**Kick-off: tilt-tray parcel sorting robot**

A rental firm hires out sorting decks to parcel depots for peak seasons. It needs a low, battery-driven robot that takes one parcel on its tray, drives over a tiled deck and tips the parcel into a chute beside the lane. Units go from hire to hire, get knocked about and are repaired on site with hand tools. A wheel or a tray must change without opening the body. We plan 3,000 a year.

Given by the site:
- Tiles are 500 mm square, each with a 13.56 MHz tag, and steps between them reach 1 mm. The robot turns and tips inside its own tile.
- The feed station leaves 200 mm of height, tray level.
- The dock has two sprung contacts, 55 and 70 mm above the deck, at 27 V. They push with up to 100 N.
- Orders come by 2.4 GHz Wi-Fi.

Targets:
- Payload 5 kg. Most parcels are within 300 x 200 mm, some reach 380 x 330 mm. Friction on plastic is up to 0.5.
- 2.5 m/s, with 2 m/s² when laden.
- The tray tips in 0.5 s.
- 4 hours of work at 24 V and a mean of 17 W, then a recharge within 10 minutes.
- At rest within 2 m of its power being cut, laden and at full speed.
- Under 10 kg, so that one person lifts it off the deck.
- Survives a 300 N push on the nose, 55 mm up, from a pile-up.
- Factory cost below €900.

We make small warehouse vehicles. Our toolmaker accepts one sliding core per tool at most. One fitter builds each robot with hand tools, and has no time to measure and align shafts.

---

**A tile that the robot must turn in**

A plain 440 x 350 mm box sweeps √(440² + 350²) = 562 mm when it turns, too much for a 500 mm tile. A box that does fit, 400 x 300, sweeps the full 500 and leaves no gap. So the ends are arcs of 220 mm about the turning centre, with flat sides 350 apart. The body then sweeps 440 and keeps 30 mm to each edge. Two driven wheels stand on the cross axis, 340 apart, with a caster fore and aft.

The tray's ends are arcs about the same centre. The corners of a 300 x 200 parcel lie 180 mm from the middle, so it fits between the end walls, which start at a radius of 188 mm. Those of a 380 x 330 parcel lie at 252 mm. They overhang, and pass 2 mm outside the tile when the robot turns.

**Tipping under a 200 mm ceiling**

A central pivot could tip both ways. At 45° the floor's edge, 139 mm out, drops 139 x sin 45° = 98 mm. Over a body 118 high the pivot would stand at 216 mm, which fails the feed station. The robot can turn on the spot, so one tipping side is enough.

The pivot goes under the right shoulder, 143 mm from the middle and 97 up. The tray floor lies at 133 and its walls end at 180. Tipped, the right lip reaches 198 mm from the middle, inside the tile's 250.

The bare lip climbs at about 35°, so at 45° of tilt only 10° is left, and friction of 0.18 would hold a parcel. Thirteen ribs rise at 14.5° instead. That leaves 30.5°, which slides up to tan 30.5° = 0.59.

**Torque for a load on one side**

Parcel and about 1 kg of tray need 6 x 9.81 x 0.143 = 8.4 N m, plus roughly 2 N m to move within 0.5 s. A compact 50:1 gearbox rated at 5 N m cannot do that on the pivot itself. A 16 mm crank, a link and a 36 mm rocker multiply its torque by 3.5 at level and by about 2.25 at the least. The 40 W motor gives 0.125 x 50 x 0.8 x 2.25 = 11 N m at the worst point. The stroke takes 120° of crank at 360°/s, or 0.33 s before starting and stopping. The linkage's dead centre at 48° keeps the tray off the shell.

**Carrying a tray from one edge**

Two 10 mm arms of 7075 aluminium stand 52 and 112 mm ahead of the middle, so the parcel hangs behind both. With it 80 mm aft, the rear arm carries 49 x 192/60 + 10 x 112/60 = 175 N and the front arm is pulled up. At the rear arm's tapped hole this gives 175 x 57/122 mm³ = 82 MPa, and on its keyway 175 x 143/(6 x 1.5 x 10) = 278 MPa, against a yield of about 500.

The 12 mm steel shaft runs in two 6001 bearings in 10 mm uprights. The link passes through a window in the chassis plate, outside which only a strip of 9.5 x 3 mm remains. A 14 mm spacer therefore ties the uprights to each other, so that this strip does not have to hold them parallel.

**Two short wheel drives**

Accelerating 14.2 kg at 2 m/s² takes 28 N, or 0.47 N m a wheel, plus an estimated 0.4 of running drag. A 60 W motor through one 5:1 planetary stage gives 0.15 x 5 x 0.95 = 0.71 N m continuously and 1.2 at peak, which covers the start. At 2.5 m/s the 66 mm wheel turns at 723 rpm and the motor at 3,617 of its 4,000.

The encoders end 24 mm from the middle. A bought gearbox more than 39 mm long, in place of our 15 mm ring and ahead of the same wheel bearings, would push them into each other. Our own stage also serves the cost aim. Two 6000 bearings, 16 mm apart, carry the wheel: half the laden weight gives 70 x 42/16 = 184 N on the outer one. The spacer between their outer rings is 7.9 long against 8.0 inside, both ±0.05, so the end screw cannot load the balls.

**Staying on the tiles**

With four rigid supports a step could lift a drive wheel. The rear caster is rigid. The front one slides on two 12 mm posts in bronze bushes, 4.5 mm up and 1 mm down, under two springs that press with 18 N together.

At full speed a 1 mm step may put an estimated 350 to 640 N on a bush. A ball bush for an 8 mm post is rated at 400, and the post itself would bend at 640 x 24/50 = 307 MPa. The heavier 12 mm posts raise the knock to about 700 N, but bend at only 700 x 24/170 = 99 MPa. On a third of the plain bush's 24 mm that knock makes 700/(12 x 8) = 7 MPa, far below the yield of bronze. It passes 34 mm from the bushes' middle, so they jam only at a friction above 24/(2 x 34) = 0.35; greased bronze has about 0.15.

**Four hours, ten minutes**

A 24 V, 2.9 Ah pack holds 69.6 Wh, which lasts 69.6/17 = 4.1 h. At 23 A it refills in 2.9/23 h = 7.6 minutes. Ordinary lithium-ion would be lighter, but that charge rate, several times a day, wears it out. Lithium titanate stands it, and its 1.7 kg is in the estimated mass. The charging bars sit in a sunk pocket at the tail and stay dead until docked.

**Stopping without power**

A relay lays the motors on a 1.8 ohm resistor when it drops out, which brakes them with no supply. The Wi-Fi module can drop the run signal by itself if the fleet's permit is lost. The stop switch under the tray is for service only.

**What 3,000 a year pays for**

Shell, tub and tray are injection moulded with walls of about 3 mm and mostly 1° of draft. Tub and tray open straight; the shell needs one sliding core, for the window. The 6,000 drive housings are die-cast, and only their seats and holes are machined. Ring and planet gears are sintered. Chassis plate, uprights, arms and levers are cut from flat plate, which needs no tool and allows changes. Motors, tilt gearbox, casters, bearings and battery are bought.

**One fitter, nothing to align**

Drive housings and uprights stand on dowels, one of each pair in a hole and the other in a slot, so shafts line up without measuring. Drives, casters, three of the four boards and the tilt unit go on the chassis plate, which is lowered into the tub. Wheels, battery, shell and tray follow.

The drive motors' leads rise through grommets in the plate, and one latched plug parts the shell's wiring from the chassis. An optical sensor reads a flag on the shaft, so no wire crosses the tilt joint. A wheel comes off with three screws, and the tray, together with the plate under it, with four. The battery needs the tray and shell off first.

**Check against the brief**

- Tile: met by the robot; 440 mm turning, 198 of 250 mm tipped. The largest parcel's corners pass 2 mm outside it; the buyer must say if the next tile is then free.
- Height: met, 180 mm with the tray level. Tipped, the far lip rises to about 354.
- Parcels to 300 x 200: they fit between the end walls and the slope allows friction of 0.59; discharge to be tested.
- Parcels to 380 x 330: missed in part. Boxes over 300 long that lie askew can catch on the end walls, and the longest may stay on the tray. The end walls must drop toward the right lip until such boxes slide over them; how low they can go and still hold a parcel in a turn is to be tested.
- 5 kg: torque met; a 200 mm wide parcel against the left wall takes 5 x 9.81 x 0.182 + 1.4 + 2 = 12.3 N m of the peak 20; the life of arms and shaft is to be tested. With the parcel 80 mm aft the rear wall sinks an estimated 4 mm.
- 2.5 m/s: met at 24 V, with 3,617 of the motor's 4,000 rpm; on a nearly empty pack, whose voltage is lower, to be tested; the motors may need a faster winding. 2 m/s²: within the motors' peak torque; grip to be tested. Hard braking with the parcel forward can put the front caster on its buffer.
- Tipping in 0.5 s: to be tested.
- 1 mm steps: at full speed to be tested. The front bushes carry the estimated 700 N at 7 MPa; what step the caster stands at that speed, and how freely its posts slide under the knock, the test must show. The knock is well above the caster's rating of 20 kg, or 196 N, so a stronger one must be found.
- Run time: 4.1 h from a new pack drained fully; with 2% in hand, to be tested. A worn pack falls short, which calls for a larger one. Recharge: 7.6 minutes at full current, to be tested.
- Stop: an estimated 1.8 m from power cut, to be tested. After radio loss it is about 2.5 m. Holding a raised tray without power is missed: it sinks, as there is no holding brake. A spring-applied one must go on the tilt motor, or a laden tray can close on a hand, and its hand release must be in reach with the shell on, to free one already caught. Its length and cost, its plug on the drive board and the way of its release through the shell are to be worked out. A Wi-Fi stop is not safety rated, so the deck must be guarded.
- Mass: open, at an estimated 9.2 kg, of which 0.2 are wires and board parts. The tilt brake is not in it; 0.8 kg are left for that and a larger pack, so the whole must be weighed.
- 300 N on the nose: to be tested; the shell's pillars are the parts to watch. Each bends with up to 300/8 x 30 = 1,125 N mm, too much for its M3 brass thread if the shoulder lifts; they must become thicker. Dock push of 100 N: missed; the motors hold 2 x 1.2/0.033 = 73 N at peak, and the empty robot weighs 90 N. Whether the dock can have a latch is to be asked of the buyer. The block's strength is to be tested.
- Tags, dock heights and Wi-Fi: provided for; reading and radio range to be tested.
- Wheel and tray change, one sliding core, no aligning: met. Repair with hand tools: met for whole units, which are screwed on; two of the tilt unit's ball bearings and its link's bushes need a press.
- €900: not costed; the parts must be priced before release. Our own wheel gears, flat-cut plates and single tilt motor serve it.

The model that follows still lacks the tilt brake, the lower end walls and the other changes named above. The brake holds up its release, the walls the order for the tray's mould.

design.py (build123d, millimetres) builds the pieces and their assembly, and ends with product, the parts list, where each made piece names the folder of its shop programs. Its other words: bodies: what moves as one, the first standing still; joins: how the copies of a body hold; joints: a tree, each at 0 in the pose drawn; stops: copies that meet at the end of a range; loops: pins that close a linkage; couples: gears, screws, belts and cables; rolls: how it runs on the floor; springs: their two ends; order: each copy with the way it comes from, and how far; show: about six seconds of the product at work; along: threaded on before the wire is fixed; planet: wheels on a carrier; carries: the load of its use; yearly: how many are made in a year; spec: the ratings, loads, sizes and flows of such a product; drives: what moves each axis; tools: tool points with their payload; unit: two parts of one bought reducer or screw; harnesses: wires and cables with their ends, holds and runs, cut to length; tolerances: datums, sizes and fits that matter, by piece. Part 1 of 3:

FILE: design.py
"""Tilt-tray parcel sorting robot. X is forward, Y to the left; the origin is on the floor between the drive wheels."""

from functools import cache
from math import acos, atan2, cos, degrees, hypot, pi, radians, sin, sqrt, tan

from build123d import *


def polar(radius, angle):
    return radius * cos(radians(angle)), radius * sin(radians(angle))


def grid(xs, ys):
    return [(x, y) for x in xs for y in ys]


def both(half, middle=0):
    return middle + half, middle - half


SIDES = (1, -1)  # left, right
CLEAR = {3: 3.4, 4: 4.5, 5: 5.5}  # ISO 273 clearance holes
PITCH = {3: 0.5, 4: 0.7, 5: 0.8}
SINK = 2.24  # ISO 10642 head over thread diameter
LEAD_IN, FIT = 0.5, 0.01  # chamfer at a fit; what comes off a keyed shaft
PRESS, SLIP, KEY_PLAY = 0.02, 0.02, 0.03  # a bore that grips a bought part; one that lets a dowel in; a hub's keyway, D10
UP, DOWN = (Align.CENTER, Align.CENTER, Align.MIN), (Align.CENTER, Align.CENTER, Align.MAX)

# ---------------------------------------------------------------- shell and tub
BODY_R, BODY_HALF, BODY_CORNER = 220, 175, 70  # the ends are arcs about the turning centre
WAIST_Z, TOP_Z, SHOULDER_R = 40, 118, 20
BELLY_Z, BELLY_R, TUB_SET_IN = 8, 8, 1.4
WALL, DRAFT, RIB_T = 3, 1, 1.7
INSIDE_R, SHUT_OFF = WALL / 2, 3  # corners between walls; lean of the edges where the mould's halves shut on each other
FLOOR_Z = BELLY_Z + WALL
SEAM = [(0, 42), (12, 41), (25, 39), (36, 38), (45, 40), (53, 45), (60, 51), (70, 59), (80, 67), (90, 70), (100, 67),
        (110, 58), (118, 50), (126, 44), (135, 40), (145, 43), (155, 55), (166, 70), (180, 76)]  # bearing from the nose, height
SEAM_GAP = 0.6
LAP_H, LAP_T, LAP_GAP = 3, 1.4, 0.5  # the tub's lip stands in a rebate of the shell
POCKETS = [(138, 156, 61), (48, 165, 90), (-58, 165, 90), (-174, 116, 146)]  # x, y and the way that each opens; mirrored
POCKET_W, POCKET_Z, POCKET_WALL, POCKET_R = 11, 95.5, 2.5, 1.3
SHELL_SCREWS = [(x, side * y) for x, y, _ in POCKETS for side in SIDES]
WINDOW = [(139, 94), (131, 82), (53, 78), (46, 69)]  # half the outline: y, z
WINDOW_T, WINDOW_LEDGE, WINDOW_GAP, BOND = 1.5, 2.5, 0.2, 0.1
WINDOW_GATE_W, WINDOW_GATE_GAP = 12, 0.8  # the seat is relieved for the vestige of the window's gate
SLOT_W, SLOT_Y = 13, (-148, 31)
SHELL_RIB_X, SHELL_RIB_Y, SHELL_RIB_H = (-150, -65, 150), (-112, 80), 6
PAD_X, PAD_Y, PAD_R, PAD_TIP, PAD_TIP_R, PAD_T = 166, 58, 13, 23, 3, 1.5
PAD_H, PAD_BUFFER_D, PAD_STEM_D = 5, 17, 6
PADS = grid(both(PAD_X), both(PAD_Y))
SWITCH_X, SWITCH_Y, SWITCH_BEZEL = -191, (23, 0, -23), (15, 18, 1)
PANEL_X, PANEL_R, PANEL_HALF, PANEL_SINK = -179, 205, 40, 1.4  # the switches sit in a sunk panel
SWITCH_Z = TOP_Z - PANEL_SINK
SWITCH_HOLE, SWITCH_DEEP, SWITCH_TAB, SWITCH_PINS = (12, 15), 13, 7, 8

# ---------------------------------------------------------------- tray
TRAY_Z, TRAY_T, RIM_Z, TRAY_CORNER, TRAY_BLEND = 133, 3, 150, 42, 8
UNDER_Z = TRAY_Z - TRAY_T
TRAY_INSIDE = ((TRAY_Z, 188, 139), (151, 200.5, 165), (169, 208.5, 184), (187, 213, 196))  # z, end radius, half width
TRAY_OUTSIDE = ((UNDER_Z, 189.5, 140), (148.5, 202.5, 166.5), (167, 211, 186.5), (185.5, 216, 198.5))
TRAY_CREST = [(-126, RIM_Z, 6), (-113, 176, 9), (-97, 176, 12), (-75, 160, 18), (-46, 180, 20), (50, 180, 300),
              (113, 175, 5), (123, RIM_Z, 4)]  # the front wall's top edge: y, z, radius; the rear wall is the same, turned round
RAMP_W, RAMP_ANGLE, RAMP_Z = 2.8, 14.5, RIM_Z + 0.5  # ribs that lead a parcel over the right lip
RAMP_ROOT_R, RAMP_EDGE_R, RAMP_CREST_R = 1, 0.8, 3  # blends at a rib's foot, along its top and over its highest point
RAMPS = [(0, -161), (52, -161), (103, -159), (115, -152), (127, -141), (139, -129)]  # x, and y where each is above the rim; mirrored
END_RAMP = (151, -121, 160)  # the outermost rib stands higher, to lift a long parcel's corners past the end wall
SKIRT_Z, SKIRT_R, SKIRT_HALF = 128.5, 194, 148
ARM_X, TRAY_SCREW_Y = (52, 112), (-57, 18)
TRAY_SCREWS = grid(ARM_X, TRAY_SCREW_Y)
LIMITER_FLANGE_D = 14  # steel bushes round the screw heads take the screws' preload
LIMITER_D, LIMITER_FLANGE_T, LIMITER_SPIGOT_D, LIMITER_SPIGOT_L, TRAY_BOSS_D = 10.5, 2, 8, 3.6, 17
TRAY_RIB_X, TRAY_RIB_Y, TRAY_RIB_Z = (-140, -92, -44, 4, *ARM_X, 148), (-95, -20, *TRAY_SCREW_Y, PAD_Y, 95), 125
BED = [(124, -68, 8), (124, 64, 8), (0, 64, 60), (-146, 36, 12), (-146, -36, 12), (0, -68, 60)]  # the plate that the ribs lie on: x, y, radius
BED_WINDOW, BED_T = [(-30, -28, 10), (-30, 24, 10), (-126, 14, 10), (-126, -14, 10)], 4
BED_Z = TRAY_RIB_Z - BED_T

# ---------------------------------------------------------------- wheels; *_S are distances along the axle from the middle
WHEEL_D, TYRE_W, TYRE_R, TRACK, SIPES, SIPE_W = 66, 26, 6, 340, 36, 1.6
AXLE_Z = WHEEL_D / 2
HUB_D, HUB_W, DISH_D, DISH_FLOOR_D, DISH_DEEP, HUB_PCD = 47, 28, 44, 35, 7, 20
HUB_SEAT_D, HUB_SEAT_W, HUB_HOLLOW_D, HUB_WEB, HUB_PILOT = 51, 20, 40, 4, 2
HUB_SCREWS = [polar(HUB_PCD / 2, a) for a in (45, 165, 285)]
DISH_Z = HUB_W / 2 - DISH_DEEP
WELL_R, WELL_S = 37, 154
WELL_WALL, WELL_SLOT = 2.5, 27

# ---------------------------------------------------------------- wheel drives
MOTOR_W, MOTOR_PILOT_D, MOTOR_PILOT_H, MOTOR_SHAFT_D, MOTOR_SHAFT_L, MOTOR_FLAT = 42, 22, 2, 5, 10, 2  # NEMA 17 face
MOTOR_SCREWS = grid(both(15.5), both(15.5))  # NEMA 17 face
MOTOR_S, DRIVE_MOTOR_L, TILT_MOTOR_L, MOTOR_TAP, MOTOR_LEADS = 100, 60, 46, 5, 4
ROTOR_D, RING_PILOT_D, PLANET_BORE, CAST_STOCK = 22, MOTOR_PILOT_D + 0.1, 4.05, 0.5
ENCODER_D, ENCODER_L, ENCODER_DISC_D, ENCODER_SCREWS = 40, 16, 24, grid(both(16), (0,))
SUN_BORE, SUN_FLAT = MOTOR_SHAFT_D + 0.04, MOTOR_FLAT + 0.02  # play for retaining compound; the flat carries the torque
MODULE, SUN_TEETH, PLANET_TEETH, GEAR_W, BACKLASH = 0.5, 18, 27, 8, 0.05
RING_TEETH = SUN_TEETH + 2 * PLANET_TEETH
RING_ADDENDUM = 0.8  # modules; its tooth tips centre the ring on the housing's spigot
WHEEL_RATIO = 1 + RING_TEETH / SUN_TEETH
PLANET_ANGLES = (0, 120, 240)
PLANETS = [polar(MODULE * (SUN_TEETH + PLANET_TEETH) / 2, a) for a in PLANET_ANGLES]
RING_L, RING_FLOOR, END_PLAY, DOWEL_D, PLANET_PIN_L = 15, MOTOR_PILOT_H, 0.3, 4, 14
PLANET_PIN_SEAT, FOOT_DOWEL_SEAT, DOWEL_END, VENT_D, PIN_LEAD_IN, TOOTH_LEAD_IN = 6, 4, 0.6, 2.5, 0.3, 0.8
SUN_TIP_D, RING_TIP_D = MODULE * (SUN_TEETH + 2), MODULE * (RING_TEETH - 2 * RING_ADDENDUM)
PLANET_PIN_D = DOWEL_D + 0.01  # m6
GEAR_S = MOTOR_S + RING_FLOOR + END_PLAY
CARRIER_S, CARRIER_D, CARRIER_T = GEAR_S + GEAR_W + END_PLAY, 30, 8
HOUSING_S, HOUSING_L, HOUSING_FLANGE, BARREL_D, NOSE_BORE = MOTOR_S + RING_L, 35, 6, 35, 21
SPIGOT_D, SPIGOT_H, RECESS_D, RECESS_DEEP = RING_TIP_D - 0.06, 3, 31.5, 4.5
FOOT_HALF, FOOT_L, FOOT_T, FOOT_X, FOOT_SCREW_S, FOOT_DOWEL_S = 28, 33, 6, 21, (126, 142), 134
AXLE_D, AXLE_BEARING_D, BEARING_W, SPACER_L, SHOULDER_D = 10, 26, 8, 8, 14  # 6000 bearings
AXLE_BEARING_S = (124, 124 + BEARING_W + SPACER_L)
CIRCLIP_T, CIRCLIP_GROOVE_D, CIRCLIP_GROOVE_W = 1.2, 27.2, 1.3  # DIN 472, 26 bore
FLANGE_S, FLANGE_D, FLANGE_T, FLANGE_BOSS_D, FLANGE_CUP_D, FLANGE_CUP = AXLE_BEARING_S[1] + BEARING_W + SPACER_L, 28, 7, 16, 13.5, 5
FLANGE_L = TRACK / 2 + DISH_Z - HUB_WEB - FLANGE_S
AXLE_WASHER_S = FLANGE_S + FLANGE_L - FLANGE_CUP
AXLE_L, AXLE_KEY_S, END_TAP, END_DRILL = AXLE_WASHER_S - 0.5 - CARRIER_S, FLANGE_S + 7, 11, 14
KEY_L, KEYS = 8, {10: (3, 1.8, 1.4), 12: (4, 2.5, 1.8)}  # DIN 6885 by shaft: width, depth in the shaft, depth in the hub
AXLE_KEYWAY = (AXLE_KEY_S - KEY_L / 2 - CARRIER_S, AXLE_L + 1)
SPACER_BAND = 0.05  # plus or minus, on the length; the outer spacer is never the longer, so the end screw does not load the balls
AXLE_SPACER, BEARING_SPACER = (AXLE_D + 0.1, SHOULDER_D, SPACER_L), (22, AXLE_BEARING_D - 0.1, SPACER_L - 2 * SPACER_BAND)  # bore, outside, length
FOOT_SCREWS = [(x, side * s) for side in SIDES for x, s in grid(both(FOOT_X), FOOT_SCREW_S)]
FOOT_DOWELS = [(x, side * FOOT_DOWEL_S) for side in SIDES for x in both(FOOT_X)]

# ---------------------------------------------------------------- chassis
DECK_Z, DECK_T, DECK_SET_IN, DECK_TAIL = 60, 3, 5.5, -184
DECK_TOP = DECK_Z + DECK_T
DOWEL_HOLE_D, DOWEL_SLOT = DOWEL_D + SLIP, 1  # of each pair of dowels one stands in a hole, the other in a slot that points at it and is so much longer than wide; both H7 across
PILLAR_L = POCKET_Z - POCKET_WALL - DECK_TOP
TUB_POSTS = [(x, side * y) for x, y in ((150, 110), (-55, 135), (-150, 118)) for side in SIDES]
POST_D, POST_WALL, BOSS_D, BOSS_H, INSERT_D, INSERT_L = 15, 2.2, 10, 10, 5, 8
POST_HOLE_D = 5  # wide for M4: the moulded posts stray with the tub's shrinkage
TUB_RIB_X, TUB_RIB_Y, TUB_RIB_H = (26, 122), (-85, 122), 8
CLINCH = {3: (4.2, 6.3, 1.5), 4: (5.4, 7.9, 2)}  # shank, body, height
STANDOFF_D, STANDOFF_L = {3: 4.2, 4: 7.1}, 10
GROMMETS, GROMMET_BORE, GROMMET_HOLE = [(0, 38), (0, -38), (156, 72)], 22, 26
SHEET_T, SHEET_R = 1.5, 1.5

# ---------------------------------------------------------------- casters
CASTER_X, CASTER_D, CASTER_W, CASTER_H, CASTER_TRAIL, CASTER_PLATE, CASTER_HOLE_D = 160, 32, 13, 43, 12, (33, 39, 2), 62
CASTER_SCREWS = grid(both(11.5), both(14.5))
CARRIER_PLATE, GUIDE_Y = (36, 84, 4), both(33)
REAR_CASTER_SCREWS, GUIDES, GUIDE_TAP = [(x - CASTER_X, y) for x, y in CASTER_SCREWS], grid((CASTER_X,), GUIDE_Y), (9.5, 12)
GUIDE_Z = CASTER_H + CARRIER_PLATE[2]
GUIDE_D, GUIDE_HOLE_D, CASTER_DROOP, CASTER_BUMP = 12, 12.6, 1, 4.5
BUSH_D, BUSH_L, BUSH_FLANGE, BUSH_HOLES, BUSH_SEAT = 17, 24, (21, 32, 5), grid((0,), both(12)), 1.9  # plain bronze: a step's knock would dent a ball bush
BUSH_SCREWS = [(x + u, y + v) for x, y in GUIDES for u, v in BUSH_HOLES]
SPRING_D, SPRING_WIRE, SPRING_COILS, SPRING_FREE = 15.4, 1.2, 3, 16.7  # the pair presses with 18 N when level, and 40 N at the buffer
SPRING_L = DECK_Z - GUIDE_Z
BUFFER_D, BUFFER_H = 16, SPRING_L - CASTER_BUMP
GUIDE_L = DECK_TOP + BUSH_L + CASTER_DROOP - GUIDE_Z

# ---------------------------------------------------------------- tilt unit; outlines are (y, z) from the pivot
PIVOT, CRANK_AXIS, TILT = (-143, 97), (-76, 86), 45
CRANK_AT = (CRANK_AXIS[0] - PIVOT[0], CRANK_AXIS[1] - PIVOT[1])
PLATE_T, SHAFT_D, COLLAR_D, PIVOT_BEARING_D, PIVOT_LIP_D = 10, 12, 16, 28, 23  # 6001 bearings
PIVOT_SEATS = ((PIVOT_BEARING_D - PRESS, BEARING_W), (PIVOT_BEARING_D, BEARING_W + 0.6))  # bore, depth: the rear bearing locates the shaft, the front one floats
CRANK_SEAT_D, CRANK_LIP_D, KEEPER_R = AXLE_BEARING_D - PRESS, 22, 17.5  # a 6000 bearing carries the end of the gearbox's shaft; a screwed washer keeps it in
UPRIGHT_X, UPRIGHT_R, GEARBOX_SEAT_R = (59, 95), 17, 24
UPRIGHT_SCREW_Y, UPRIGHT_DOWEL_Y, UPRIGHT_END_Y = (-152, -118, -50), (-141, -107), -43
UPRIGHT_TAP, UPRIGHT_DRILL, DOWEL_L, DOWEL_REAM, DOWEL_DRILL, DOWEL_ZONE = 11, 14, 8, 5.5, 7, 0.04
UPRIGHT_SCREWS = [(x + PLATE_T / 2, y) for x, y in grid(UPRIGHT_X, UPRIGHT_SCREW_Y)]
UPRIGHT_SPACER_AT, UPRIGHT_SPACER_D, UPRIGHT_SPACER_TAP = (33, -7), 14, 12  # it ties the uprights into one frame across the link's window
UPRIGHT_SPACER = (5, UPRIGHT_SPACER_D, UPRIGHT_X[1] - UPRIGHT_X[0] - PLATE_T)  # thread, outside, length
ACCESS_D = 11  # the tilt unit is unscrewed through the tub's floor
UPRIGHT_DOWELS = [(x + PLATE_T / 2, y) for x, y in grid(UPRIGHT_X, UPRIGHT_DOWEL_Y)]
PIVOT_BEARING_X = (UPRIGHT_X[0], UPRIGHT_X[1] + PLATE_T - BEARING_W)
LEVER_X, LEVER_END_R, ROCKER_L, ROCKER_ANGLE, CRANK_L, LINK_L, LINK_T = 73.5, 8, 36, 263.5, 16, 62, 5
LEVER_T, LINK_PLAY = 11, 0.3  # crank and rocker are ground to thickness; play on each side of the link
LINK = [(-8.5, -8.5, 8), (8.5, -8.5, 8), (8.5, 7, 7), (24, 7, 12), (LINK_L - 5, -8.5, 12), (LINK_L + 8.5, -8.5, 8), (LINK_L + 8.5, 7, 8), (18, 22, 25), (-8.5, 14, 12)]  # it bows under the gearbox's shaft
HUB_R, LEVER_HUB_R, LINK_WINDOW = 11, 12, ((82.5, -106), (24, 108))
PIN_D, PIN_HEAD_D, PIN_HEAD_T, PIN_GROOVE_D, CLIP_T, LINK_BUSH_D, LINK_BUSH_FLANGE = 8, 10, 1.5, 6, 0.7, 10, 1  # DIN 6799 clip
LINK_X = LEVER_X + LEVER_T + LINK_PLAY + LINK_BUSH_FLANGE
CLIP_X = LINK_X + LINK_T + LINK_PLAY
PIN_L = CLIP_X - LEVER_X + 2.3
ARM = [(0, HUB_R - 0.5, 0), (8, 12, 6), (20, BED_Z - PIVOT[1], 8), (170, BED_Z - PIVOT[1], 2), (170, 14, 4), (52, 11, 20), (6, -9, 0)]  # y, z, radius
ARM_FACE_X = [x - PLATE_T / 2 for x in ARM_X]
FLAG_X, FLAG_L, FLAG_W = ARM_FACE_X[1] + PLATE_T, 26, 6
SHAFT_X = (ARM_FACE_X[0] + 0.6, FLAG_X + SHEET_T - 0.6)
SHAFT_KEY_X = (ARM_X[0], LEVER_X + LEVER_T / 2, ARM_X[1])
SHAFT_L = SHAFT_X[1] - SHAFT_X[0]
SHAFT_KEYWAYS = [(x - SHAFT_X[0] - PLATE_T / 2 - before, x - SHAFT_X[0] + PLATE_T / 2 + after) for x, before, after in zip(SHAFT_KEY_X, (1, 0, 0), (0, 0, 3))]
ARM_SPACER = (SHAFT_D + 0.1, COLLAR_D, UPRIGHT_X[0] - ARM_FACE_X[0] - PLATE_T)
ROCKER_SPACER = (SHAFT_D + 0.1, COLLAR_D, LEVER_X - UPRIGHT_X[0] - BEARING_W)
GEARBOX_L, GEARBOX_D, GEARBOX_FLANGE, GEARBOX_TAP, GEARBOX_PILOT_D, GEARBOX_SHAFT_D, TILT_RATIO = 42, 36, 6, 8, 25, 10, 50
GEARBOX_SHAFT_L = UPRIGHT_X[1] + PLATE_T - UPRIGHT_X[0]
GEARBOX_SCREWS = [polar(17.5, a) for a in (0, 90, 180, 270)]  # 42 mm planetary gearbox: four M4 on a 35 circle
SET_SCREW_R = GEARBOX_SHAFT_D / 2 - KEYS[10][1] + KEYS[10][0] + 5
TILT_MOTOR_X = UPRIGHT_X[0] - GEARBOX_L
ROCKER_PIN = tuple(a + b for a, b in zip(PIVOT, polar(ROCKER_L, ROCKER_ANGLE)))
SPAN = (ROCKER_PIN[0] - CRANK_AXIS[0], ROCKER_PIN[1] - CRANK_AXIS[1])
CRANK_ANGLE = degrees(atan2(SPAN[1], SPAN[0]) + acos((CRANK_L**2 + hypot(*SPAN)**2 - LINK_L**2) / (2 * CRANK_L * hypot(*SPAN))))
CRANK_PIN = tuple(a + b for a, b in zip(CRANK_AXIS, polar(CRANK_L, CRANK_ANGLE)))
LINK_ANGLE = degrees(atan2(ROCKER_PIN[1] - CRANK_PIN[1], ROCKER_PIN[0] - CRANK_PIN[0]))
LEVEL_AT, LEVEL_HOLES, LEVEL_FOOT = (FLAG_X + SHEET_T / 2, PIVOT[0]), (12, 22), (28, 3)
LEVEL_SCREWS = [(LEVEL_AT[0], LEVEL_AT[1] + y) for y in LEVEL_HOLES]

# ---------------------------------------------------------------- battery and charging port
BATTERY, BATTERY_AT, FOAM_T = (100, 150, 68), (-77, 33), 6
CRADLE_Z, CRADLE_WALL_W, CRADLE_LEG_W, CRADLE_TIP, CRADLE_HOLE = FLOOR_Z + 1, 140, 60, 97, (105, 158)
CRADLE_HALF = [size / 2 + 0.5 + SHEET_T / 2 for size in BATTERY[:2]]
SQUEEZE = 2  # of the one pad under the strap; the two under the battery give half as much
BATTERY_Z = CRADLE_Z + SHEET_T + FOAM_T - SQUEEZE / 2
BATTERY_TOP = BATTERY_Z + BATTERY[2]
SOCKET_Z, SOCKET_OUT = 73, 2
BATTERY_SOCKETS = {"power": (1, 0, 13, 8), "data": (1, 90, 14, 6), "charge": (-1, 78, 18, 11)}  # face, y, width, height
STRAP_W, STRAP_HALF, STRAP_FOOT, FOAM, FOAM_R = 30, 78, 20, (28, 140), 3
STRAP_Z, STRAP_FOOT_Z = BATTERY_TOP + FOAM_T - SQUEEZE, DECK_TOP + SHEET_T
STRAP_SCREW = STRAP_HALF + 12
STRAP_SCREWS = grid((BATTERY_AT[0],), both(STRAP_SCREW, BATTERY_AT[1]))
CRADLE_HOLES = [(-side * 22, side * STRAP_SCREW) for side in SIDES]
CRADLE_SCREWS = [(BATTERY_AT[0] + x, BATTERY_AT[1] + y) for x, y in CRADLE_HOLES]
PORT_HALF, PORT_Z, PORT_R, PORT_X, PORT_WALL, PORT_GAP = 35, (45, 80), 6, -203, 2.5, 0.4
PORT_SCREWS, PORT_EAR = grid((-198,), both(46)), (-212, -208.5, -192, 54)  # an ear's back edge follows the tub's wall
EAR_Z, EAR_T, EAR_R = PORT_Z[0] + PORT_R + 1, 4, 0.8
POSTS = ((TUB_POSTS, DECK_Z), (PORT_SCREWS, EAR_Z))
BAR, BAR_R, BAR_Z, STUD_Y, STUD_L, NUT_T, LUG_T = (52, 10, 2), 2, (70, 55), both(18), 15, 3.2, 1
BAR_X = PORT_X - PORT_WALL - BAR[2]

# ---------------------------------------------------------------- boards; size, middle, screw holes
BOARD_T, BOARD_HOLE, BOARD_R = 1.6, 3.2, 3
BOARD_Z = DECK_Z + STANDOFF_L
DRIVE_BOARD = ((122, 98), (83, 10), grid(both(56), both(44)))
MAIN_BOARD = ((96, 64), (84, 102), grid(both(43), both(27)))
READER_BOARD = ((70, 100), (72, 18), grid(both(30), (45, -45)))
SENSOR_BOARD = ((58, 22), (0, 81), grid(both(12), (0,)))
READER_Z = FLOOR_Z + 7
BRACKET_X, BRACKET_W, BRACKET_FOOT, BRACKET_H = 202, 34, 20, 26
SENSOR_X, RANGER = BRACKET_X + STANDOFF_L + BOARD_T, (5.3, 2.9, 1.6)  # the board's face; room for the VL53L1X
BAFFLE_FOOT, BAFFLE_RIM, BAFFLE_TIP, BAFFLE_H, BAFFLE_MOUTH, BAFFLE_WEB = (12, 15), 0.6, (8.6, 6), 4.4, (7, 4.4), 0.8  # its tip presses on the window
BRACKET_SCREWS = grid((BRACKET_X - 12,), both(11))
DECK_STANDOFFS = [(at[0] + x, at[1] + y) for _, at, holes in (DRIVE_BOARD, MAIN_BOARD) for x, y in holes]
READER_SCREWS = [(READER_BOARD[1][0] + x, READER_BOARD[1][1] + y) for x, y in READER_BOARD[2]]
SENSOR_SCREWS = [(SENSOR_BOARD[1][0] + y, SENSOR_BOARD[1][1] + z) for y, z in SENSOR_BOARD[2]]
AERIAL_D, AERIAL_H, AERIAL_TAP, AERIAL_AT = 12, 42, 7, (5, 110)
RADIO_AT, RADIO_SOCKET = (-22, 11), (-4.4, 6.3, 2)  # the Wi-Fi module's middle on the main board; its U.FL socket from there
RADIO_PLUG = Vector(*MAIN_BOARD[1], BOARD_Z + BOARD_T) + Vector(RADIO_AT) + Vector(RADIO_SOCKET)
TIE_MOUNT, TIE_LIFT, SHELL_PLUG = (12.5, 12.5, 4), 3, (-159, -66, 71)
TIES = {"panel": Location((BATTERY_AT[0], 12, STRAP_Z + SHEET_T)), "level": Location((124, -72, DECK_TOP), 90), "reader": Location((140, 52, FLOOR_Z), 20),
        "tilt": Location((4, CRANK_AXIS[0] + MOTOR_W / 2, CRANK_AXIS[1]), (-90, 0, 0)),
        "tail": Location((SHELL_PLUG[0], -28, DECK_TOP), 90), "roof": Location((SHELL_PLUG[0], -70, TOP_Z - WALL), (180, 0, 90)),
        "nose": Location((184, 62, DECK_TOP), 100)}
LINK_NETS = ("+5V", "GND", "DRIVE_TX", "DRIVE_RX", "RUN", "DOCK")  # sockets, from pin 1
FEEDBACK_NETS = ("+3V3", "GND", "{}_A", "{}_B", "{}_HU", "{}_HV", "{}_HW")
READER_NETS = ("+3V3", "GND", "TAG_CS", "TAG_SCK", "GND", "TAG_MOSI", "TAG_MISO", "TAG_RESET")
SENSOR_NETS = ("+3V3", "GND", "SCL", "SDA", "LAMP_GO", "LAMP_FAULT")
BMS_NETS = ("GND", "BMS_TX", "BMS_RX", "CHARGE_ON", "DOCK")


# ================================================================ forms that shell, tub and tray are cut from

def plan(radius, half, corner):
    """A disc with two flats and rounded corners."""
    with BuildSketch() as outline:
        with BuildLine():
            x = sqrt(radius**2 - half**2)
            ThreePointArc((x, -half), (radius, 0), (x, half))
            Line((x, half), (-x, half))
            ThreePointArc((-x, half), (-radius, 0), (-x, -half))
            Line((-x, -half), (x, -half))
        make_face()
        fillet(outline.vertices(), corner)
    return outline.sketch


def body_plan(set_in):
    return plan(BODY_R - set_in, BODY_HALF - set_in, BODY_CORNER - set_in)


def rounded_outline(corners):
    """A closed outline through (u, v, radius)."""
    with BuildSketch() as outline:
        with BuildLine():
            Polyline([c[:2] for c in corners], close=True)
        make_face()
        for u, v, radius in corners:
            if radius:
                fillet(outline.vertices().sort_by_distance((u, v, 0))[0], radius)
    return outline.sketch


@cache
def hood(set_in=0):
    """The shell's outer form, set in by so much all over."""
    with BuildPart() as form:
        extrude(body_plan(set_in - WAIST_Z * tan(radians(DRAFT))), TOP_Z - set_in, taper=DRAFT)
        fillet(form.faces().sort_by(Axis.Z)[-1].edges(), SHOULDER_R - set_in)
    return form.part


@cache
def basin(set_in=0):
    """The tub's outer form, set in by so much all over."""
    with BuildPart() as form:
        with BuildSketch(Plane.XY.offset(TOP_Z + set_in)):
            add(body_plan(TUB_SET_IN + set_in - (TOP_Z + set_in - WAIST_Z) * tan(radians(DRAFT))))
        extrude(amount=TOP_Z - BELLY_Z, dir=(0, 0, -1))
        draft(form.faces().filter_by(Axis.Z, reverse=True), Plane.XY.offset(TOP_Z + set_in), -DRAFT)
        fillet(form.faces().sort_by(Axis.Z)[0].edges(), BELLY_R - set_in)
    return form.part


@cache
def beside_seam(lift, way, radii=(150, 240)):
    """A ring of all that lies above (way 1) or below (-1) the wavy seam, lifted by so much."""
    rims = []
    for radius in radii:
        points = [(*polar(radius, a), z + lift) for a, z in SEAM]
        left = Edge.make_spline(points, [(0, radians(radius), 0), (0, -radians(radius), 0)], parameters=[a for a, _ in SEAM], scale=False)
        rims.append((left, left.mirror(Plane.XZ)))
    with BuildPart() as ring:
        for inner, outer in zip(*rims):
            add(Solid.extrude(Face.make_surface_from_curves(inner, outer), (0, 0, way * 150)))
    return ring.part


@cache
def screw_pockets(grow=0):
    with BuildPart() as pocket:
        with BuildSketch(Plane.XY.offset(POCKET_Z - grow)):
            with Locations((10, 0)):
                SlotCenterToCenter(20, POCKET_W + 2 * grow)
        extrude(amount=30)
        draft(pocket.faces().filter_by(Axis.Z, reverse=True), Plane.XY.offset(POCKET_Z), -1.5)
        fillet(pocket.faces().sort_by(Axis.Z)[0].edges(), POCKET_R + grow)
    return [Location((x, side * y, 0), side * way) * pocket.part for x, y, way in POCKETS for side in SIDES]


@cache
def window_prism(grow):
    """The window's outline, drawn back through the nose; it widens forward for the slide."""
    with BuildPart() as prism:
        for x, wider in ((BODY_R - 65, -0.6), (BODY_R + 5, 0.6)):
            with BuildSketch(Plane.YZ.offset(x)):
                Polygon(*WINDOW[::-1], *[(-y, z) for y, z in WINDOW], align=None)
                offset(amount=grow + wider, kind=Kind.INTERSECTION)
        loft(ruled=True)
    return prism.part


def rib(start, end, root_z, tip_z, root=RIB_T):
    """A straight rib with draft."""
    run = Vector(*end) - Vector(*start)
    tip = root - 2 * abs(tip_z - root_z) * tan(radians(DRAFT))
    with BuildPart() as blade:
        with BuildSketch(Plane((*start, 0), x_dir=(-run.Y, run.X, 0), z_dir=run)):
            Polygon((-root / 2, root_z), (root / 2, root_z), (tip / 2, tip_z), (-tip / 2, tip_z), align=None)
        extrude(amount=run.length, dir=run.normalized())
    return blade.part


def peg(d, tip_z, root_z, lean=DRAFT):
    """A boss or a core pin, d across at its tip, which widens toward its root."""
    root = d / 2 + abs(tip_z - root_z) * tan(radians(lean))
    with BuildPart() as cone:
        with BuildSketch(Plane.XZ):
            Polygon((0, root_z), (root, root_z), (d / 2, tip_z), (0, tip_z), align=None)
        revolve(axis=Axis.Z)
    return cone.part


@cache
def wheel_wells(grow=0):
    radius, lean = WELL_R + grow, 3
    x, z = polar(radius, lean)
    with BuildPart() as well:
        with BuildSketch(Plane.XZ.offset(WELL_S - 10)):
            with BuildLine():
                ThreePointArc((x, AXLE_Z + z), (0, AXLE_Z + radius), (-x, AXLE_Z + z))
                foot = x + (AXLE_Z + z) * tan(radians(lean))
                Polyline((-x, AXLE_Z + z), (-foot, 0), (foot, 0), (x, AXLE_Z + z))
            make_face()
        extrude(amount=50)
        split(bisect_by=Plane((0, grow - WELL_S, AXLE_Z), z_dir=(0, -1, -tan(radians(DRAFT)))))
        fillet(well.faces().sort_by(Axis.Y)[-1].edges().sort_by(Axis.Z)[1:], INSIDE_R + grow)
    return [well.part, well.part.mirror(Plane.XZ)]


def notch(plane, half, closed_z, open_z, radius, depth):
    """A U with drafted sides, cut through a wall from its edge."""
    wide = half + abs(open_z - closed_z) * tan(radians(SHUT_OFF))
    with BuildPart() as cutter:
        with BuildSketch(plane):
            add(rounded_outline([(-wide, open_z, 0), (-half, closed_z, radius), (half, closed_z, radius), (wide, open_z, 0)]))
        extrude(amount=depth, dir=plane.z_dir)
    return cutter.part


def axle_slots(depth=40):
    slot = notch(Plane.XZ.offset(WELL_S - 10), WELL_SLOT / 2, AXLE_Z - WELL_SLOT / 2, TOP_Z, WELL_SLOT / 2 - 1, depth)
    return [slot, slot.mirror(Plane.XZ)]


def port_notch(way, depth=40):
    """Room for the charge block in the tub (open upward, 1) or the shell (-1)."""
    closed = PORT_Z[0] - PORT_GAP if way > 0 else PORT_Z[1] + PORT_GAP
    return notch(Plane.YZ.offset(PORT_X - depth), PORT_HALF + PORT_GAP, closed, closed + way * 70, PORT_R, depth)


@cache
def dish(rows, blend):
    with BuildPart() as form:
        for z, radius, half in rows:
            with BuildSketch(Plane.XY.offset(z)):
                add(plan(radius, half, TRAY_CORNER))
        loft()
        fillet(form.faces().sort_by(Axis.Z)[0].edges(), blend)
    return form.part


@cache
def over_crest(drop=0):
    """All that lies above the tray's top edge."""
    far = 300
    with BuildPart() as above:
        with Locations((0, 0, RIM_Z - drop)):
            Box(2 * far, 2 * far, 100, align=UP)
        with BuildSketch(Plane.YZ.offset(100)) as wall:
            crest = [(y, z - drop, r) for y, z, r in TRAY_CREST]
            add(rounded_outline([(-140, UNDER_Z, 0), (-140, RIM_Z - drop, 0), *crest, (140, RIM_Z - drop, 0), (140, UNDER_Z, 0)]))
        front = extrude(wall.sketch, far, dir=(1, 0, 0), mode=Mode.PRIVATE)
        add([front, front.rotate(Axis.Z, 180)], mode=Mode.SUBTRACT)
    return above.part


# ================================================================ mouldings

def make_shell():
    roof = TOP_Z - WALL
    with BuildPart() as inside:
        add([rib((x, -BODY_HALF), (x, BODY_HALF), TOP_Z, roof - SHELL_RIB_H) for x in SHELL_RIB_X])
        add([rib((SHELL_RIB_X[0], y), (x, y), TOP_Z, roof - SHELL_RIB_H) for x, y in zip(SHELL_RIB_X[1:], SHELL_RIB_Y)])
    with BuildPart() as room:
        add(hood(WALL))
        add(screw_pockets(POCKET_WALL), mode=Mode.SUBTRACT)
        fillet(room.edges(Select.NEW), INSIDE_R)
        add(inside.part, mode=Mode.SUBTRACT)
    with BuildPart() as seat:
        with Locations((BODY_R, 0, WINDOW[-1][1])):
            Box(8, WINDOW_GATE_W + 2, 8)
        add(window_prism(WINDOW_GATE_GAP), mode=Mode.INTERSECT)
        add(window_prism(WINDOW_GAP))
        add(hood(WINDOW_T + BOND), mode=Mode.SUBTRACT)
    with BuildPart() as shell:
        add(hood())
        add(room.part, mode=Mode.SUBTRACT)
        add(screw_pockets(), mode=Mode.SUBTRACT)
        # wavy edge, and the rebate for the tub's lip
        add(beside_seam(0, -1), mode=Mode.SUBTRACT)
        add(hood(LAP_T) & beside_seam(LAP_H, -1), mode=Mode.SUBTRACT)
        add(port_notch(-1), mode=Mode.SUBTRACT)
        # window seat and opening
        add(seat.part, mode=Mode.SUBTRACT)
        add(window_prism(-WINDOW_LEDGE), mode=Mode.SUBTRACT)
        with BuildSketch(Plane.XY.offset(SWITCH_Z)) as panel:
            with Locations((PANEL_X, 0)):
                Rectangle(BODY_R, 2 * PANEL_HALF, align=(Align.MAX, Align.CENTER))
            Circle(PANEL_R, mode=Mode.INTERSECT)
            fillet(panel.vertices(), 4)
        extrude(amount=2 * PANEL_SINK, mode=Mode.SUBTRACT)
        # openings in the roof
        with BuildSketch(Plane.XY.offset(TOP_Z)):
            with Locations([(x, sum(SLOT_Y) / 2) for x in ARM_X]):
                RectangleRounded(SLOT_W, SLOT_Y[1] - SLOT_Y[0], 1)
            with Locations([(SWITCH_X, y) for y in SWITCH_Y]):
                Rectangle(SWITCH_HOLE[0] + 0.2, SWITCH_HOLE[1] + 0.2)
            with Locations(PADS):
                Circle(PAD_STEM_D / 2)
        extrude(amount=-WALL - 1, mode=Mode.SUBTRACT)
        with Locations([(x, y, POCKET_Z) for x, y in SHELL_SCREWS]):
            Hole(CLEAR[3] / 2 + 0.2, POCKET_WALL)
    return shell.part


def make_window():
    with BuildPart() as window:
        add(hood())
        add(window_prism(0), mode=Mode.INTERSECT)
        add(hood(WINDOW_T), mode=Mode.SUBTRACT)
    return window.part


def post_cores(grow=0, root=0):
    """The tub's posts are hollow from below."""
    with BuildPart() as cores:
        for spots, top in POSTS:
            with Locations(spots):
                add(peg(POST_D - 2 * (POST_WALL - grow), top - BOSS_H - POST_WALL + grow, root, 1.5))
            if grow < POST_WALL:
                fillet(cores.edges(Select.LAST).group_by(Axis.Z)[-1], INSIDE_R)
    return list(cores.solids())


def make_tub():
    root = FLOOR_Z - 1
    with BuildPart() as inside:
        add([rib((x, -reach), (x, reach), root, FLOOR_Z + TUB_RIB_H) for x, reach in zip(TUB_RIB_X, (WELL_S, BODY_HALF))])
        for y in TUB_RIB_Y:
            add([rib((way * TUB_RIB_X[0], y), (way * BODY_R, y), root, FLOOR_Z + TUB_RIB_H) for way in SIDES])
        with Locations(grid(both(CASTER_X), (0,))):
            add(peg(CASTER_HOLE_D + 2 * RIB_T, FLOOR_Z + 3, root))
        with Locations((BATTERY_AT[0] - CRADLE_HALF[0], 0, root)):  # the rear collar gives way to the battery cradle
            Box(20, 34, 10, align=UP, mode=Mode.SUBTRACT)
        with Locations(READER_SCREWS):
            add(peg(6, READER_Z, root))
    with BuildPart() as room:
        add(basin(WALL))
        add(wheel_wells(WELL_WALL) + post_cores(POST_WALL, root), mode=Mode.SUBTRACT)
        fillet(room.edges(Select.NEW), INSIDE_R)
        add(inside.part, mode=Mode.SUBTRACT)
    with BuildPart() as tub:
        add(basin())
        add(room.part, mode=Mode.SUBTRACT)
        add(wheel_wells(), mode=Mode.SUBTRACT)
        add([*axle_slots(), port_notch(1)], mode=Mode.SUBTRACT)
        # wavy edge with its lip
        add(beside_seam(LAP_H - SEAM_GAP, 1) - post_cores(2 * POST_WALL), mode=Mode.SUBTRACT)
        add(beside_seam(-SEAM_GAP, 1) - hood(LAP_T + LAP_GAP), mode=Mode.SUBTRACT)
        # hollows and heads of the posts for the chassis plate and the charge block
        add(post_cores(), mode=Mode.SUBTRACT)
        for spots, top in POSTS:
            with Locations(spots):
                add(peg(BOSS_D, top, top - BOSS_H - 1))
                fillet(tub.edges(Select.NEW).filter_by_position(Axis.Z, *both(-0.01, top - BOSS_H)), INSIDE_R)
                add(peg(INSERT_D - 0.2, top - INSERT_L - 1.5, top, 0.6), mode=Mode.SUBTRACT)
        with Locations(grid(both(CASTER_X), (0,))):
            add(peg(CASTER_HOLE_D, BELLY_Z, FLOOR_Z + 4), mode=Mode.SUBTRACT)
        with Locations([(x, y, READER_Z) for x, y in READER_SCREWS]):
            Hole(1.15, READER_Z - FLOOR_Z)
        with Locations([(x, y, FLOOR_Z) for x, y in UPRIGHT_SCREWS]):
            Hole(ACCESS_D / 2, WALL)
    return tub.part


def ramp(x, crest_y, crest_z):
    """A rounded wedge that rises from the tray's floor to its crest, and runs out under the rim of the right lip."""
    _, radius, half = TRAY_INSIDE[1]
    rim, root = -min(half, sqrt((radius - 0.5)**2 - x**2)), TRAY_Z - 1
    start = crest_y + (crest_z - root) / tan(radians(RAMP_ANGLE))
    with BuildPart() as wedge:
        add(rib((x, 0), (x, -BODY_HALF), UNDER_Z, crest_z + 1, RAMP_W))
        with BuildSketch(Plane.YZ.offset(x)):
            add(rounded_outline([(start, root - 1, 0), (start, root, 0), (crest_y, crest_z, RAMP_CREST_R), (rim, RIM_Z - 2, 0), (rim, root - 1, 0)]))
        extrude(amount=RAMP_W, both=True, mode=Mode.INTERSECT)
        fillet(wedge.edges().filter_by(Axis.X, reverse=True).filter_by_position(Axis.Z, TRAY_Z, crest_z), RAMP_EDGE_R)
    return wedge.part


def make_tray():
    with BuildPart() as skirt:
        with BuildSketch(Plane.XY.offset(SKIRT_Z)):
            add(plan(SKIRT_R, SKIRT_HALF, TRAY_CORNER))
            add(plan(SKIRT_R - RIB_T, SKIRT_HALF - RIB_T, TRAY_CORNER - RIB_T), mode=Mode.SUBTRACT)
        extrude(amount=16)
        draft(skirt.faces().filter_by(Axis.Z, reverse=True), Plane.XY.offset(SKIRT_Z), -DRAFT)
    root, (_, radius, half) = UNDER_Z + 1, TRAY_INSIDE[0]
    with BuildPart() as ribs:
        reach = radius - TRAY_BLEND
        add([rib((x, -(y := min(half - 2 * TRAY_BLEND, sqrt(reach**2 - x**2)))), (x, y), root, TRAY_RIB_Z) for x in TRAY_RIB_X])
        add([rib((-(x := sqrt(reach**2 - y**2)), y), (x, y), root, TRAY_RIB_Z) for y in TRAY_RIB_Y])
        with Locations(PADS):  # feet that land on the pads
            add(peg(PAD_BUFFER_D - 3, TOP_Z + PAD_H, root))
            add(peg(PAD_BUFFER_D - 7, root, TOP_Z + PAD_H), mode=Mode.SUBTRACT)
        with Locations(TRAY_SCREWS):
            add(peg(TRAY_BOSS_D, TRAY_RIB_Z, root))
    ramps = [ramp(place, y, z) for x, y, z in [*((*crest, RAMP_Z) for crest in RAMPS), END_RAMP] for place in sorted({x, -x})]
    with BuildPart() as room:
        add(dish(TRAY_INSIDE, TRAY_BLEND))
        add(ramps, mode=Mode.SUBTRACT)
        fillet(room.edges(Select.NEW), RAMP_ROOT_R)
    with BuildPart() as tray:
        add(dish(TRAY_OUTSIDE, TRAY_BLEND + TRAY_T))
        add(over_crest() - ramps, mode=Mode.SUBTRACT)
        add(skirt.part)
        add(room.part, mode=Mode.SUBTRACT)
        add(ribs.part)
        with Locations(TRAY_SCREWS):
            add(peg(LIMITER_D + 0.5, TRAY_RIB_Z, TRAY_Z), mode=Mode.SUBTRACT)
            add(peg(LIMITER_FLANGE_D + 0.5, TRAY_Z - LIMITER_FLANGE_T, TRAY_Z), mode=Mode.SUBTRACT)
    return tray.part


def limiter_profile():
    """The shoulder stands on the tray carrier, at z = 0."""
    tight, top = LIMITER_SPIGOT_D + 0.05, TRAY_Z - TRAY_RIB_Z
    return [(tight - 1, -LIMITER_SPIGOT_L), (tight, LEAD_IN - LIMITER_SPIGOT_L), (tight, 0), (LIMITER_D, 0), (LIMITER_D, top - LIMITER_FLANGE_T),
            (LIMITER_FLANGE_D, top - LIMITER_FLANGE_T), (LIMITER_FLANGE_D, top)]


def make_tray_bush():
    top = TRAY_Z - TRAY_RIB_Z
    with BuildPart() as bush:
        revolve(half_section([(0, -LIMITER_SPIGOT_L), *limiter_profile(), (0, top)]), Axis.Z)
        with Locations((0, 0, top)):
            CounterSinkHole(CLEAR[5] / 2, SINK * 5 / 2, counter_sink_angle=90)
    return bush.part


def half_section(points):
    """The section of a round piece through (diameter, z), to be revolved about Z."""
    with BuildSketch(Plane.XZ) as section:
        with BuildLine():
            Polyline([(d / 2, z) for d, z in points], close=True)
        make_face()
    return section.sketch


def make_pad():
    with BuildPart() as pad:
        with BuildSketch():
            add(lever_outline(PAD_R, PAD_TIP, PAD_TIP_R))
        extrude(amount=PAD_T)
        Cylinder(PAD_BUFFER_D / 2, PAD_H, align=UP)
        fillet(pad.edges().group_by(Axis.Z)[-1], 1)
        # barbed stem
        revolve(half_section([(0, 0), (PAD_STEM_D, 0), (PAD_STEM_D, -WALL), (PAD_STEM_D + 1.2, -WALL), (PAD_STEM_D + 1.2, -WALL - 0.5),
                              (PAD_STEM_D - 2, -WALL - 3), (0, -WALL - 3)]), Axis.Z)
    return pad.part

def lever_outline(r1, length, r2):
    """Two circles on X and their tangents."""
    angle = degrees(acos((r1 - r2) / length))
    (x1, y1), (x2, y2) = polar(r1, angle), polar(r2, angle)
    with BuildSketch() as outline:
        with BuildLine():
            ThreePointArc((x1, y1), (-r1, 0), (x1, -y1))
            Line((x1, -y1), (length + x2, -y2))
            ThreePointArc((length + x2, -y2), (length + r2, 0), (length + x2, y2))
            Line((length + x2, y2), (x1, y1))
        make_face()
    return outline.sketch


def hub_profiles():
    """Rim, dish and hollow back of the wheel hub, as (diameter, z)."""
    end, seat, web = HUB_W / 2, HUB_SEAT_W / 2, DISH_Z - HUB_WEB
    rim = [(HUB_D - 1, -end), (HUB_D, LEAD_IN - end), (HUB_D, -seat), (HUB_SEAT_D, -seat), (HUB_SEAT_D, seat), (HUB_D, seat), (HUB_D, end - LEAD_IN), (HUB_D - 1, end)]
    front = [(DISH_D, end), (DISH_FLOOR_D, DISH_Z), (0, DISH_Z)]
    back = [(0, web), (FLANGE_D, web), (FLANGE_D, web - HUB_PILOT + LEAD_IN), (FLANGE_D + 1, web - HUB_PILOT), (HUB_HOLLOW_D, web - HUB_PILOT), (HUB_HOLLOW_D, -end)]
    return rim, front, back


def make_hub():
    with BuildPart() as hub:
        revolve(half_section(sum(hub_profiles(), [])), Axis.Z)
        with Locations([(x, y, DISH_Z) for x, y in HUB_SCREWS]):
            CounterSinkHole(CLEAR[3] / 2, SINK * 3 / 2, HUB_WEB, 90)
    return hub.part


def make_tyre():
    side, seat = TYRE_W / 2, HUB_SEAT_W / 2
    with BuildPart() as sipe:
        with BuildSketch(Plane.XZ):
            Polygon((AXLE_Z - 4.5, side + 0.5), (AXLE_Z - 1.2, side - 4), (AXLE_Z + 0.3, 2), (AXLE_Z + 0.3, side + 0.5), align=None)
        extrude(amount=SIPE_W / 2, both=True)
    with BuildPart() as tyre:
        revolve(half_section([(HUB_D, -side), (WHEEL_D, -side), (WHEEL_D, side), (HUB_D, side), (HUB_D, seat), (HUB_SEAT_D, seat), (HUB_SEAT_D, -seat), (HUB_D, -seat)]), Axis.Z)
        fillet(tyre.edges().filter_by(GeomType.CIRCLE).group_by(SortBy.RADIUS)[-1], TYRE_R)
        with PolarLocations(0, SIPES):
            add([sipe.part, sipe.part.mirror(Plane.XY)], mode=Mode.SUBTRACT)
    return tyre.part


def port_prism(set_in, x0, x1, lean):
    """The charge block's outline drawn from x0 to x1; it grows toward the tail by lean."""
    with BuildPart() as prism:
        with BuildSketch(Plane.YZ.offset(x0)):
            with Locations((0, sum(PORT_Z) / 2)):
                RectangleRounded(2 * (PORT_HALF - set_in), PORT_Z[1] - PORT_Z[0] - 2 * set_in, PORT_R - set_in)
        extrude(amount=x1 - x0)
        draft(prism.faces().filter_by(Axis.X, reverse=True), Plane.YZ.offset(PORT_X), lean)
    return prism.part


def make_charge_block():
    back, tip_back, front, tip = PORT_EAR
    with BuildPart() as ears:
        with BuildSketch(Plane.XY.offset(EAR_Z)):
            Polygon((back, PORT_HALF - 2), (front, PORT_HALF - 1), (front, tip - 1), (PORT_X, tip), (tip_back, tip - 1), align=None)
            with Locations((PORT_SCREWS[0][0], PORT_SCREWS[0][1])):
                add(lever_outline(CLEAR[4] / 2, 10, CLEAR[4] / 2 + 0.2), mode=Mode.SUBTRACT)
        extrude(amount=EAR_T)
        with BuildSketch(Plane.XZ):  # draft both ways from the parting
            thinner = [(x, abs(x - PORT_X) * tan(radians(0.6))) for x in (back, PORT_X, front)]
            Polygon(*[(x, EAR_Z + t) for x, t in thinner], *[(x, EAR_Z + EAR_T - t) for x, t in thinner[::-1]], align=None)
        extrude(amount=tip + 1, both=True, mode=Mode.INTERSECT)
    fork, root = ears.solid().split(Plane.YZ.offset(PORT_X), Keep.BOTH)
    with BuildPart() as pocket:
        add(port_prism(PORT_WALL + 0.3, PORT_X - PORT_WALL, -BODY_R - 1, DRAFT))
        fillet(pocket.faces().sort_by(Axis.X)[-1].edges(), INSIDE_R)
    with BuildPart() as block:
        add(port_prism(0, PORT_X, -BODY_R - 1, -DRAFT))
        add(hood(), mode=Mode.INTERSECT)
        add([root, root.mirror(Plane.XZ)])
        fillet(block.edges(Select.NEW).filter_by_position(Axis.X, back - 1, PORT_X - 1), EAR_R)
        add([fork, fork.mirror(Plane.XZ)])
        add(pocket.part, mode=Mode.SUBTRACT)
        with BuildSketch(Plane.YZ.offset(PORT_X)):
            with Locations(grid(STUD_Y, BAR_Z)):
                Circle(CLEAR[4] / 2)
        extrude(amount=-PORT_WALL, mode=Mode.SUBTRACT)
    return block.part


def make_sensor_baffle():
    """Two light-tight tunnels from the range sensor to the window; the shell rides over its slope on closing."""
    with BuildPart() as tunnel:
        for z, (width, height), web in ((RANGER[2], RANGER[:2], BAFFLE_WEB + 0.2), (BAFFLE_H, BAFFLE_MOUTH, BAFFLE_WEB)):
            with BuildSketch(Plane.XY.offset(z)):
                with Locations((web / 2, 0)):
                    RectangleRounded((width - web) / 2, height, 0.5, align=(Align.MIN, Align.CENTER))
        loft(ruled=True)
    with BuildPart() as baffle:
        for z, size in ((BAFFLE_RIM, BAFFLE_FOOT), (BAFFLE_H, BAFFLE_TIP)):
            with BuildSketch(Plane.XY.offset(z)):
                RectangleRounded(*size, 1)
        loft(ruled=True)
        extrude(baffle.faces().sort_by(Axis.Z)[0], BAFFLE_RIM)
        Box(*RANGER, align=UP, mode=Mode.SUBTRACT)
        add([tunnel.part, tunnel.part.mirror(Plane.YZ)], mode=Mode.SUBTRACT)
    return baffle.part


# ================================================================ sheet pieces

def deck_holes():
    """Round holes of the chassis plate, by diameter."""
    return {
        CLEAR[3]: [AERIAL_AT],
        CLEAR[4]: FOOT_SCREWS,
        POST_HOLE_D: TUB_POSTS,
        CLEAR[5]: UPRIGHT_SCREWS,
        GUIDE_HOLE_D: GUIDES,
        CLINCH[3][0]: DECK_NUTS + DECK_STANDOFFS,
        CLINCH[4][0]: STRAP_SCREWS,
        STANDOFF_D[4]: REAR_CASTER_SCREWS,
        GROMMET_HOLE: GROMMETS,
    }


DECK_NUTS = SHELL_SCREWS + BRACKET_SCREWS + LEVEL_SCREWS + BUSH_SCREWS + CRADLE_SCREWS
DECK_DOWELS = ([Plane((x, y, 0), x_dir=(1, 0, 0), z_dir=(0, 0, -1)) for x, y in FOOT_DOWELS]
               + [Plane((x, y, DECK_T), x_dir=(0, 1, 0)) for x, y in UPRIGHT_DOWELS])  # the face that each enters; X runs along its pair


def deck_blank():
    with BuildSketch() as blank:
        add(body_plan(DECK_SET_IN))
        with Locations((DECK_TAIL, 0)):
            Rectangle(50, 2 * BODY_HALF, align=(Align.MAX, Align.CENTER), mode=Mode.SUBTRACT)
            Rectangle(DECK_TAIL - PORT_X - PORT_GAP, 18, align=(Align.MAX, Align.CENTER))  # backs the charge block against the dock
        with Locations(grid((0,), both(BODY_HALF))):  # wheel wells
            RectangleRounded(WHEEL_D, 2 * (BODY_HALF - HOUSING_S - HOUSING_L), 4, mode=Mode.SUBTRACT)
        with Locations(BATTERY_AT):
            RectangleRounded(*CRADLE_HOLE, 4, mode=Mode.SUBTRACT)
        with Locations(LINK_WINDOW[0]):
            RectangleRounded(*LINK_WINDOW[1], 3, mode=Mode.SUBTRACT)
        for d, spots in deck_holes().items():
            with Locations(spots):
                Circle(d / 2, mode=Mode.SUBTRACT)
    return blank.sketch


def make_chassis_plate():
    with BuildPart() as slot:
        with BuildSketch():
            SlotCenterToCenter(DOWEL_SLOT, DOWEL_HOLE_D)
        extrude(amount=-DECK_T)
        with BuildSketch():
            SlotCenterToCenter(DOWEL_SLOT, DOWEL_D + 2 * LEAD_IN)
        extrude(amount=-2 * LEAD_IN, taper=45)
    with BuildPart() as plate:
        extrude(deck_blank(), DECK_T)
        with Locations(DECK_DOWELS[::2]):
            CounterSinkHole(DOWEL_HOLE_D / 2, DOWEL_D / 2 + LEAD_IN, DECK_T, 90)
        with Locations(DECK_DOWELS[1::2]):
            add(slot.part, mode=Mode.SUBTRACT)
    return plate.part


def bed_blank():
    with BuildSketch() as blank:
        add(rounded_outline(BED))
        add(rounded_outline(BED_WINDOW), mode=Mode.SUBTRACT)
    return blank.sketch


def make_tray_carrier():
    with BuildPart() as plate:
        extrude(bed_blank(), BED_T, dir=(0, 0, 1))
        with Locations([(x, y, BED_T) for x, y in TRAY_SCREWS]):
            CounterSinkHole(LIMITER_SPIGOT_D / 2, LIMITER_SPIGOT_D / 2 + PIN_LEAD_IN, BED_T, 90)
    return plate.part


def carrier_blank():
    with BuildSketch() as blank:
        RectangleRounded(*CARRIER_PLATE[:2], 8)
        with Locations(grid((0,), GUIDE_Y)):
            Circle(CLEAR[4] / 2, mode=Mode.SUBTRACT)
    return blank.sketch


def make_caster_carrier():
    with BuildPart() as carrier:
        extrude(carrier_blank(), CARRIER_PLATE[2])
        with Locations(CASTER_SCREWS):
            Hole(4 / 2)
    return carrier.part


def bent_section(middle):
    """The section of a bent strip, from the corners of its middle line."""
    with BuildSketch() as section:
        with BuildLine() as line:
            FilletPolyline(middle, radius=SHEET_R + SHEET_T / 2)
        trace(line.line, SHEET_T)
    return section.sketch


def make_battery_cradle():
    """Hangs through the chassis plate by two flanged legs; its walls hold the battery fore and aft."""
    (x, y), low, deep = CRADLE_HALF, SHEET_T / 2, DECK_TOP - CRADLE_Z
    with BuildPart() as cradle:
        for plane, width, half in ((Plane.XZ, CRADLE_WALL_W, [(x, low), (x, deep)]), (Plane.YZ, CRADLE_LEG_W, [(y, low), (y, deep + low), (CRADLE_TIP, deep + low)])):
            with BuildSketch(plane):
                add(bent_section([(-u, z) for u, z in half[::-1]] + half))
            extrude(amount=width / 2, both=True)
        for d, spots in ((CLEAR[5], grid((0,), both(STRAP_SCREW))), (CLEAR[3] + 0.6, CRADLE_HOLES)):
            with Locations(spots):
                Hole(d / 2)
    return cradle.part


def make_battery_strap():
    low, high = SHEET_T / 2, STRAP_Z - STRAP_FOOT_Z + SHEET_T / 2
    half = [(STRAP_HALF, high), (STRAP_HALF, low), (STRAP_HALF + STRAP_FOOT, low)]
    with BuildPart() as strap:
        with BuildSketch(Plane.XZ):
            add(bent_section([(-u, z) for u, z in half[::-1]] + half))
        extrude(amount=STRAP_W / 2, both=True)
        with Locations(grid(both(STRAP_SCREW), (0,))):
            Hole(CLEAR[5] / 2)
    return strap.part


def make_sensor_bracket():
    with BuildPart() as bracket:
        with BuildSketch(Plane.XZ):
            add(bent_section([(-BRACKET_FOOT, SHEET_T / 2), (SHEET_T / 2, SHEET_T / 2), (SHEET_T / 2, BRACKET_H)]))
        extrude(amount=BRACKET_W / 2, both=True)
        with Locations([(x - BRACKET_X, y) for x, y in BRACKET_SCREWS]):
            Hole(CLEAR[3] / 2)
        with Locations([Plane((0, y, z - DECK_TOP), z_dir=(1, 0, 0)) for y, z in SENSOR_SCREWS]):
            Hole(STANDOFF_D[3] / 2)
    return bracket.part


def make_level_flag():
    width, deep, _ = KEYS[SHAFT_D]
    with BuildPart() as flag:
        with BuildSketch():
            Circle(HUB_R - 1)
            with Locations((1, -FLAG_L / 2)):
                RectangleRounded(FLAG_W, FLAG_L, 1)
            Circle(SHAFT_D / 2 + 0.15, mode=Mode.SUBTRACT)
            with Locations((SHAFT_D / 2 + 0.4, 0)):  # tongue in the shaft's keyway
                Rectangle(2 * deep, width - 0.3)
        extrude(amount=SHEET_T)
    return flag.part


def make_charge_bar():
    with BuildPart() as bar:
        with BuildSketch():
            RectangleRounded(*BAR[:2], BAR_R)
        extrude(amount=BAR[2])
        with Locations(grid(STUD_Y, (0,))):
            Hole(4 / 2)
    return bar.part


def make_battery_foam():
    return block(*FOAM, FOAM_T, FOAM_R)


def bare_board(size, _, holes):
    with BuildPart() as board:
        with BuildSketch():
            RectangleRounded(*size, BOARD_R)
        extrude(amount=BOARD_T)
        with Locations(holes):
            Hole(BOARD_HOLE / 2)
    return board.part


def make_drive_board():
    return bare_board(*DRIVE_BOARD)


def make_main_board():
    return bare_board(*MAIN_BOARD)


def make_reader_board():
    return bare_board(*READER_BOARD)


def make_sensor_board():
    return bare_board(*SENSOR_BOARD)


# ================================================================ wheel drive

def turned(points):
    with BuildPart() as part:
        revolve(half_section(points), Axis.Z)
    return part.part


def reamed(d, length):
    """A bore with a lead-in at both ends."""
    mouth = d + 2 * LEAD_IN
    return turned([(0, 0), (mouth, 0), (d, LEAD_IN), (d, length - LEAD_IN), (mouth, length), (0, length)])
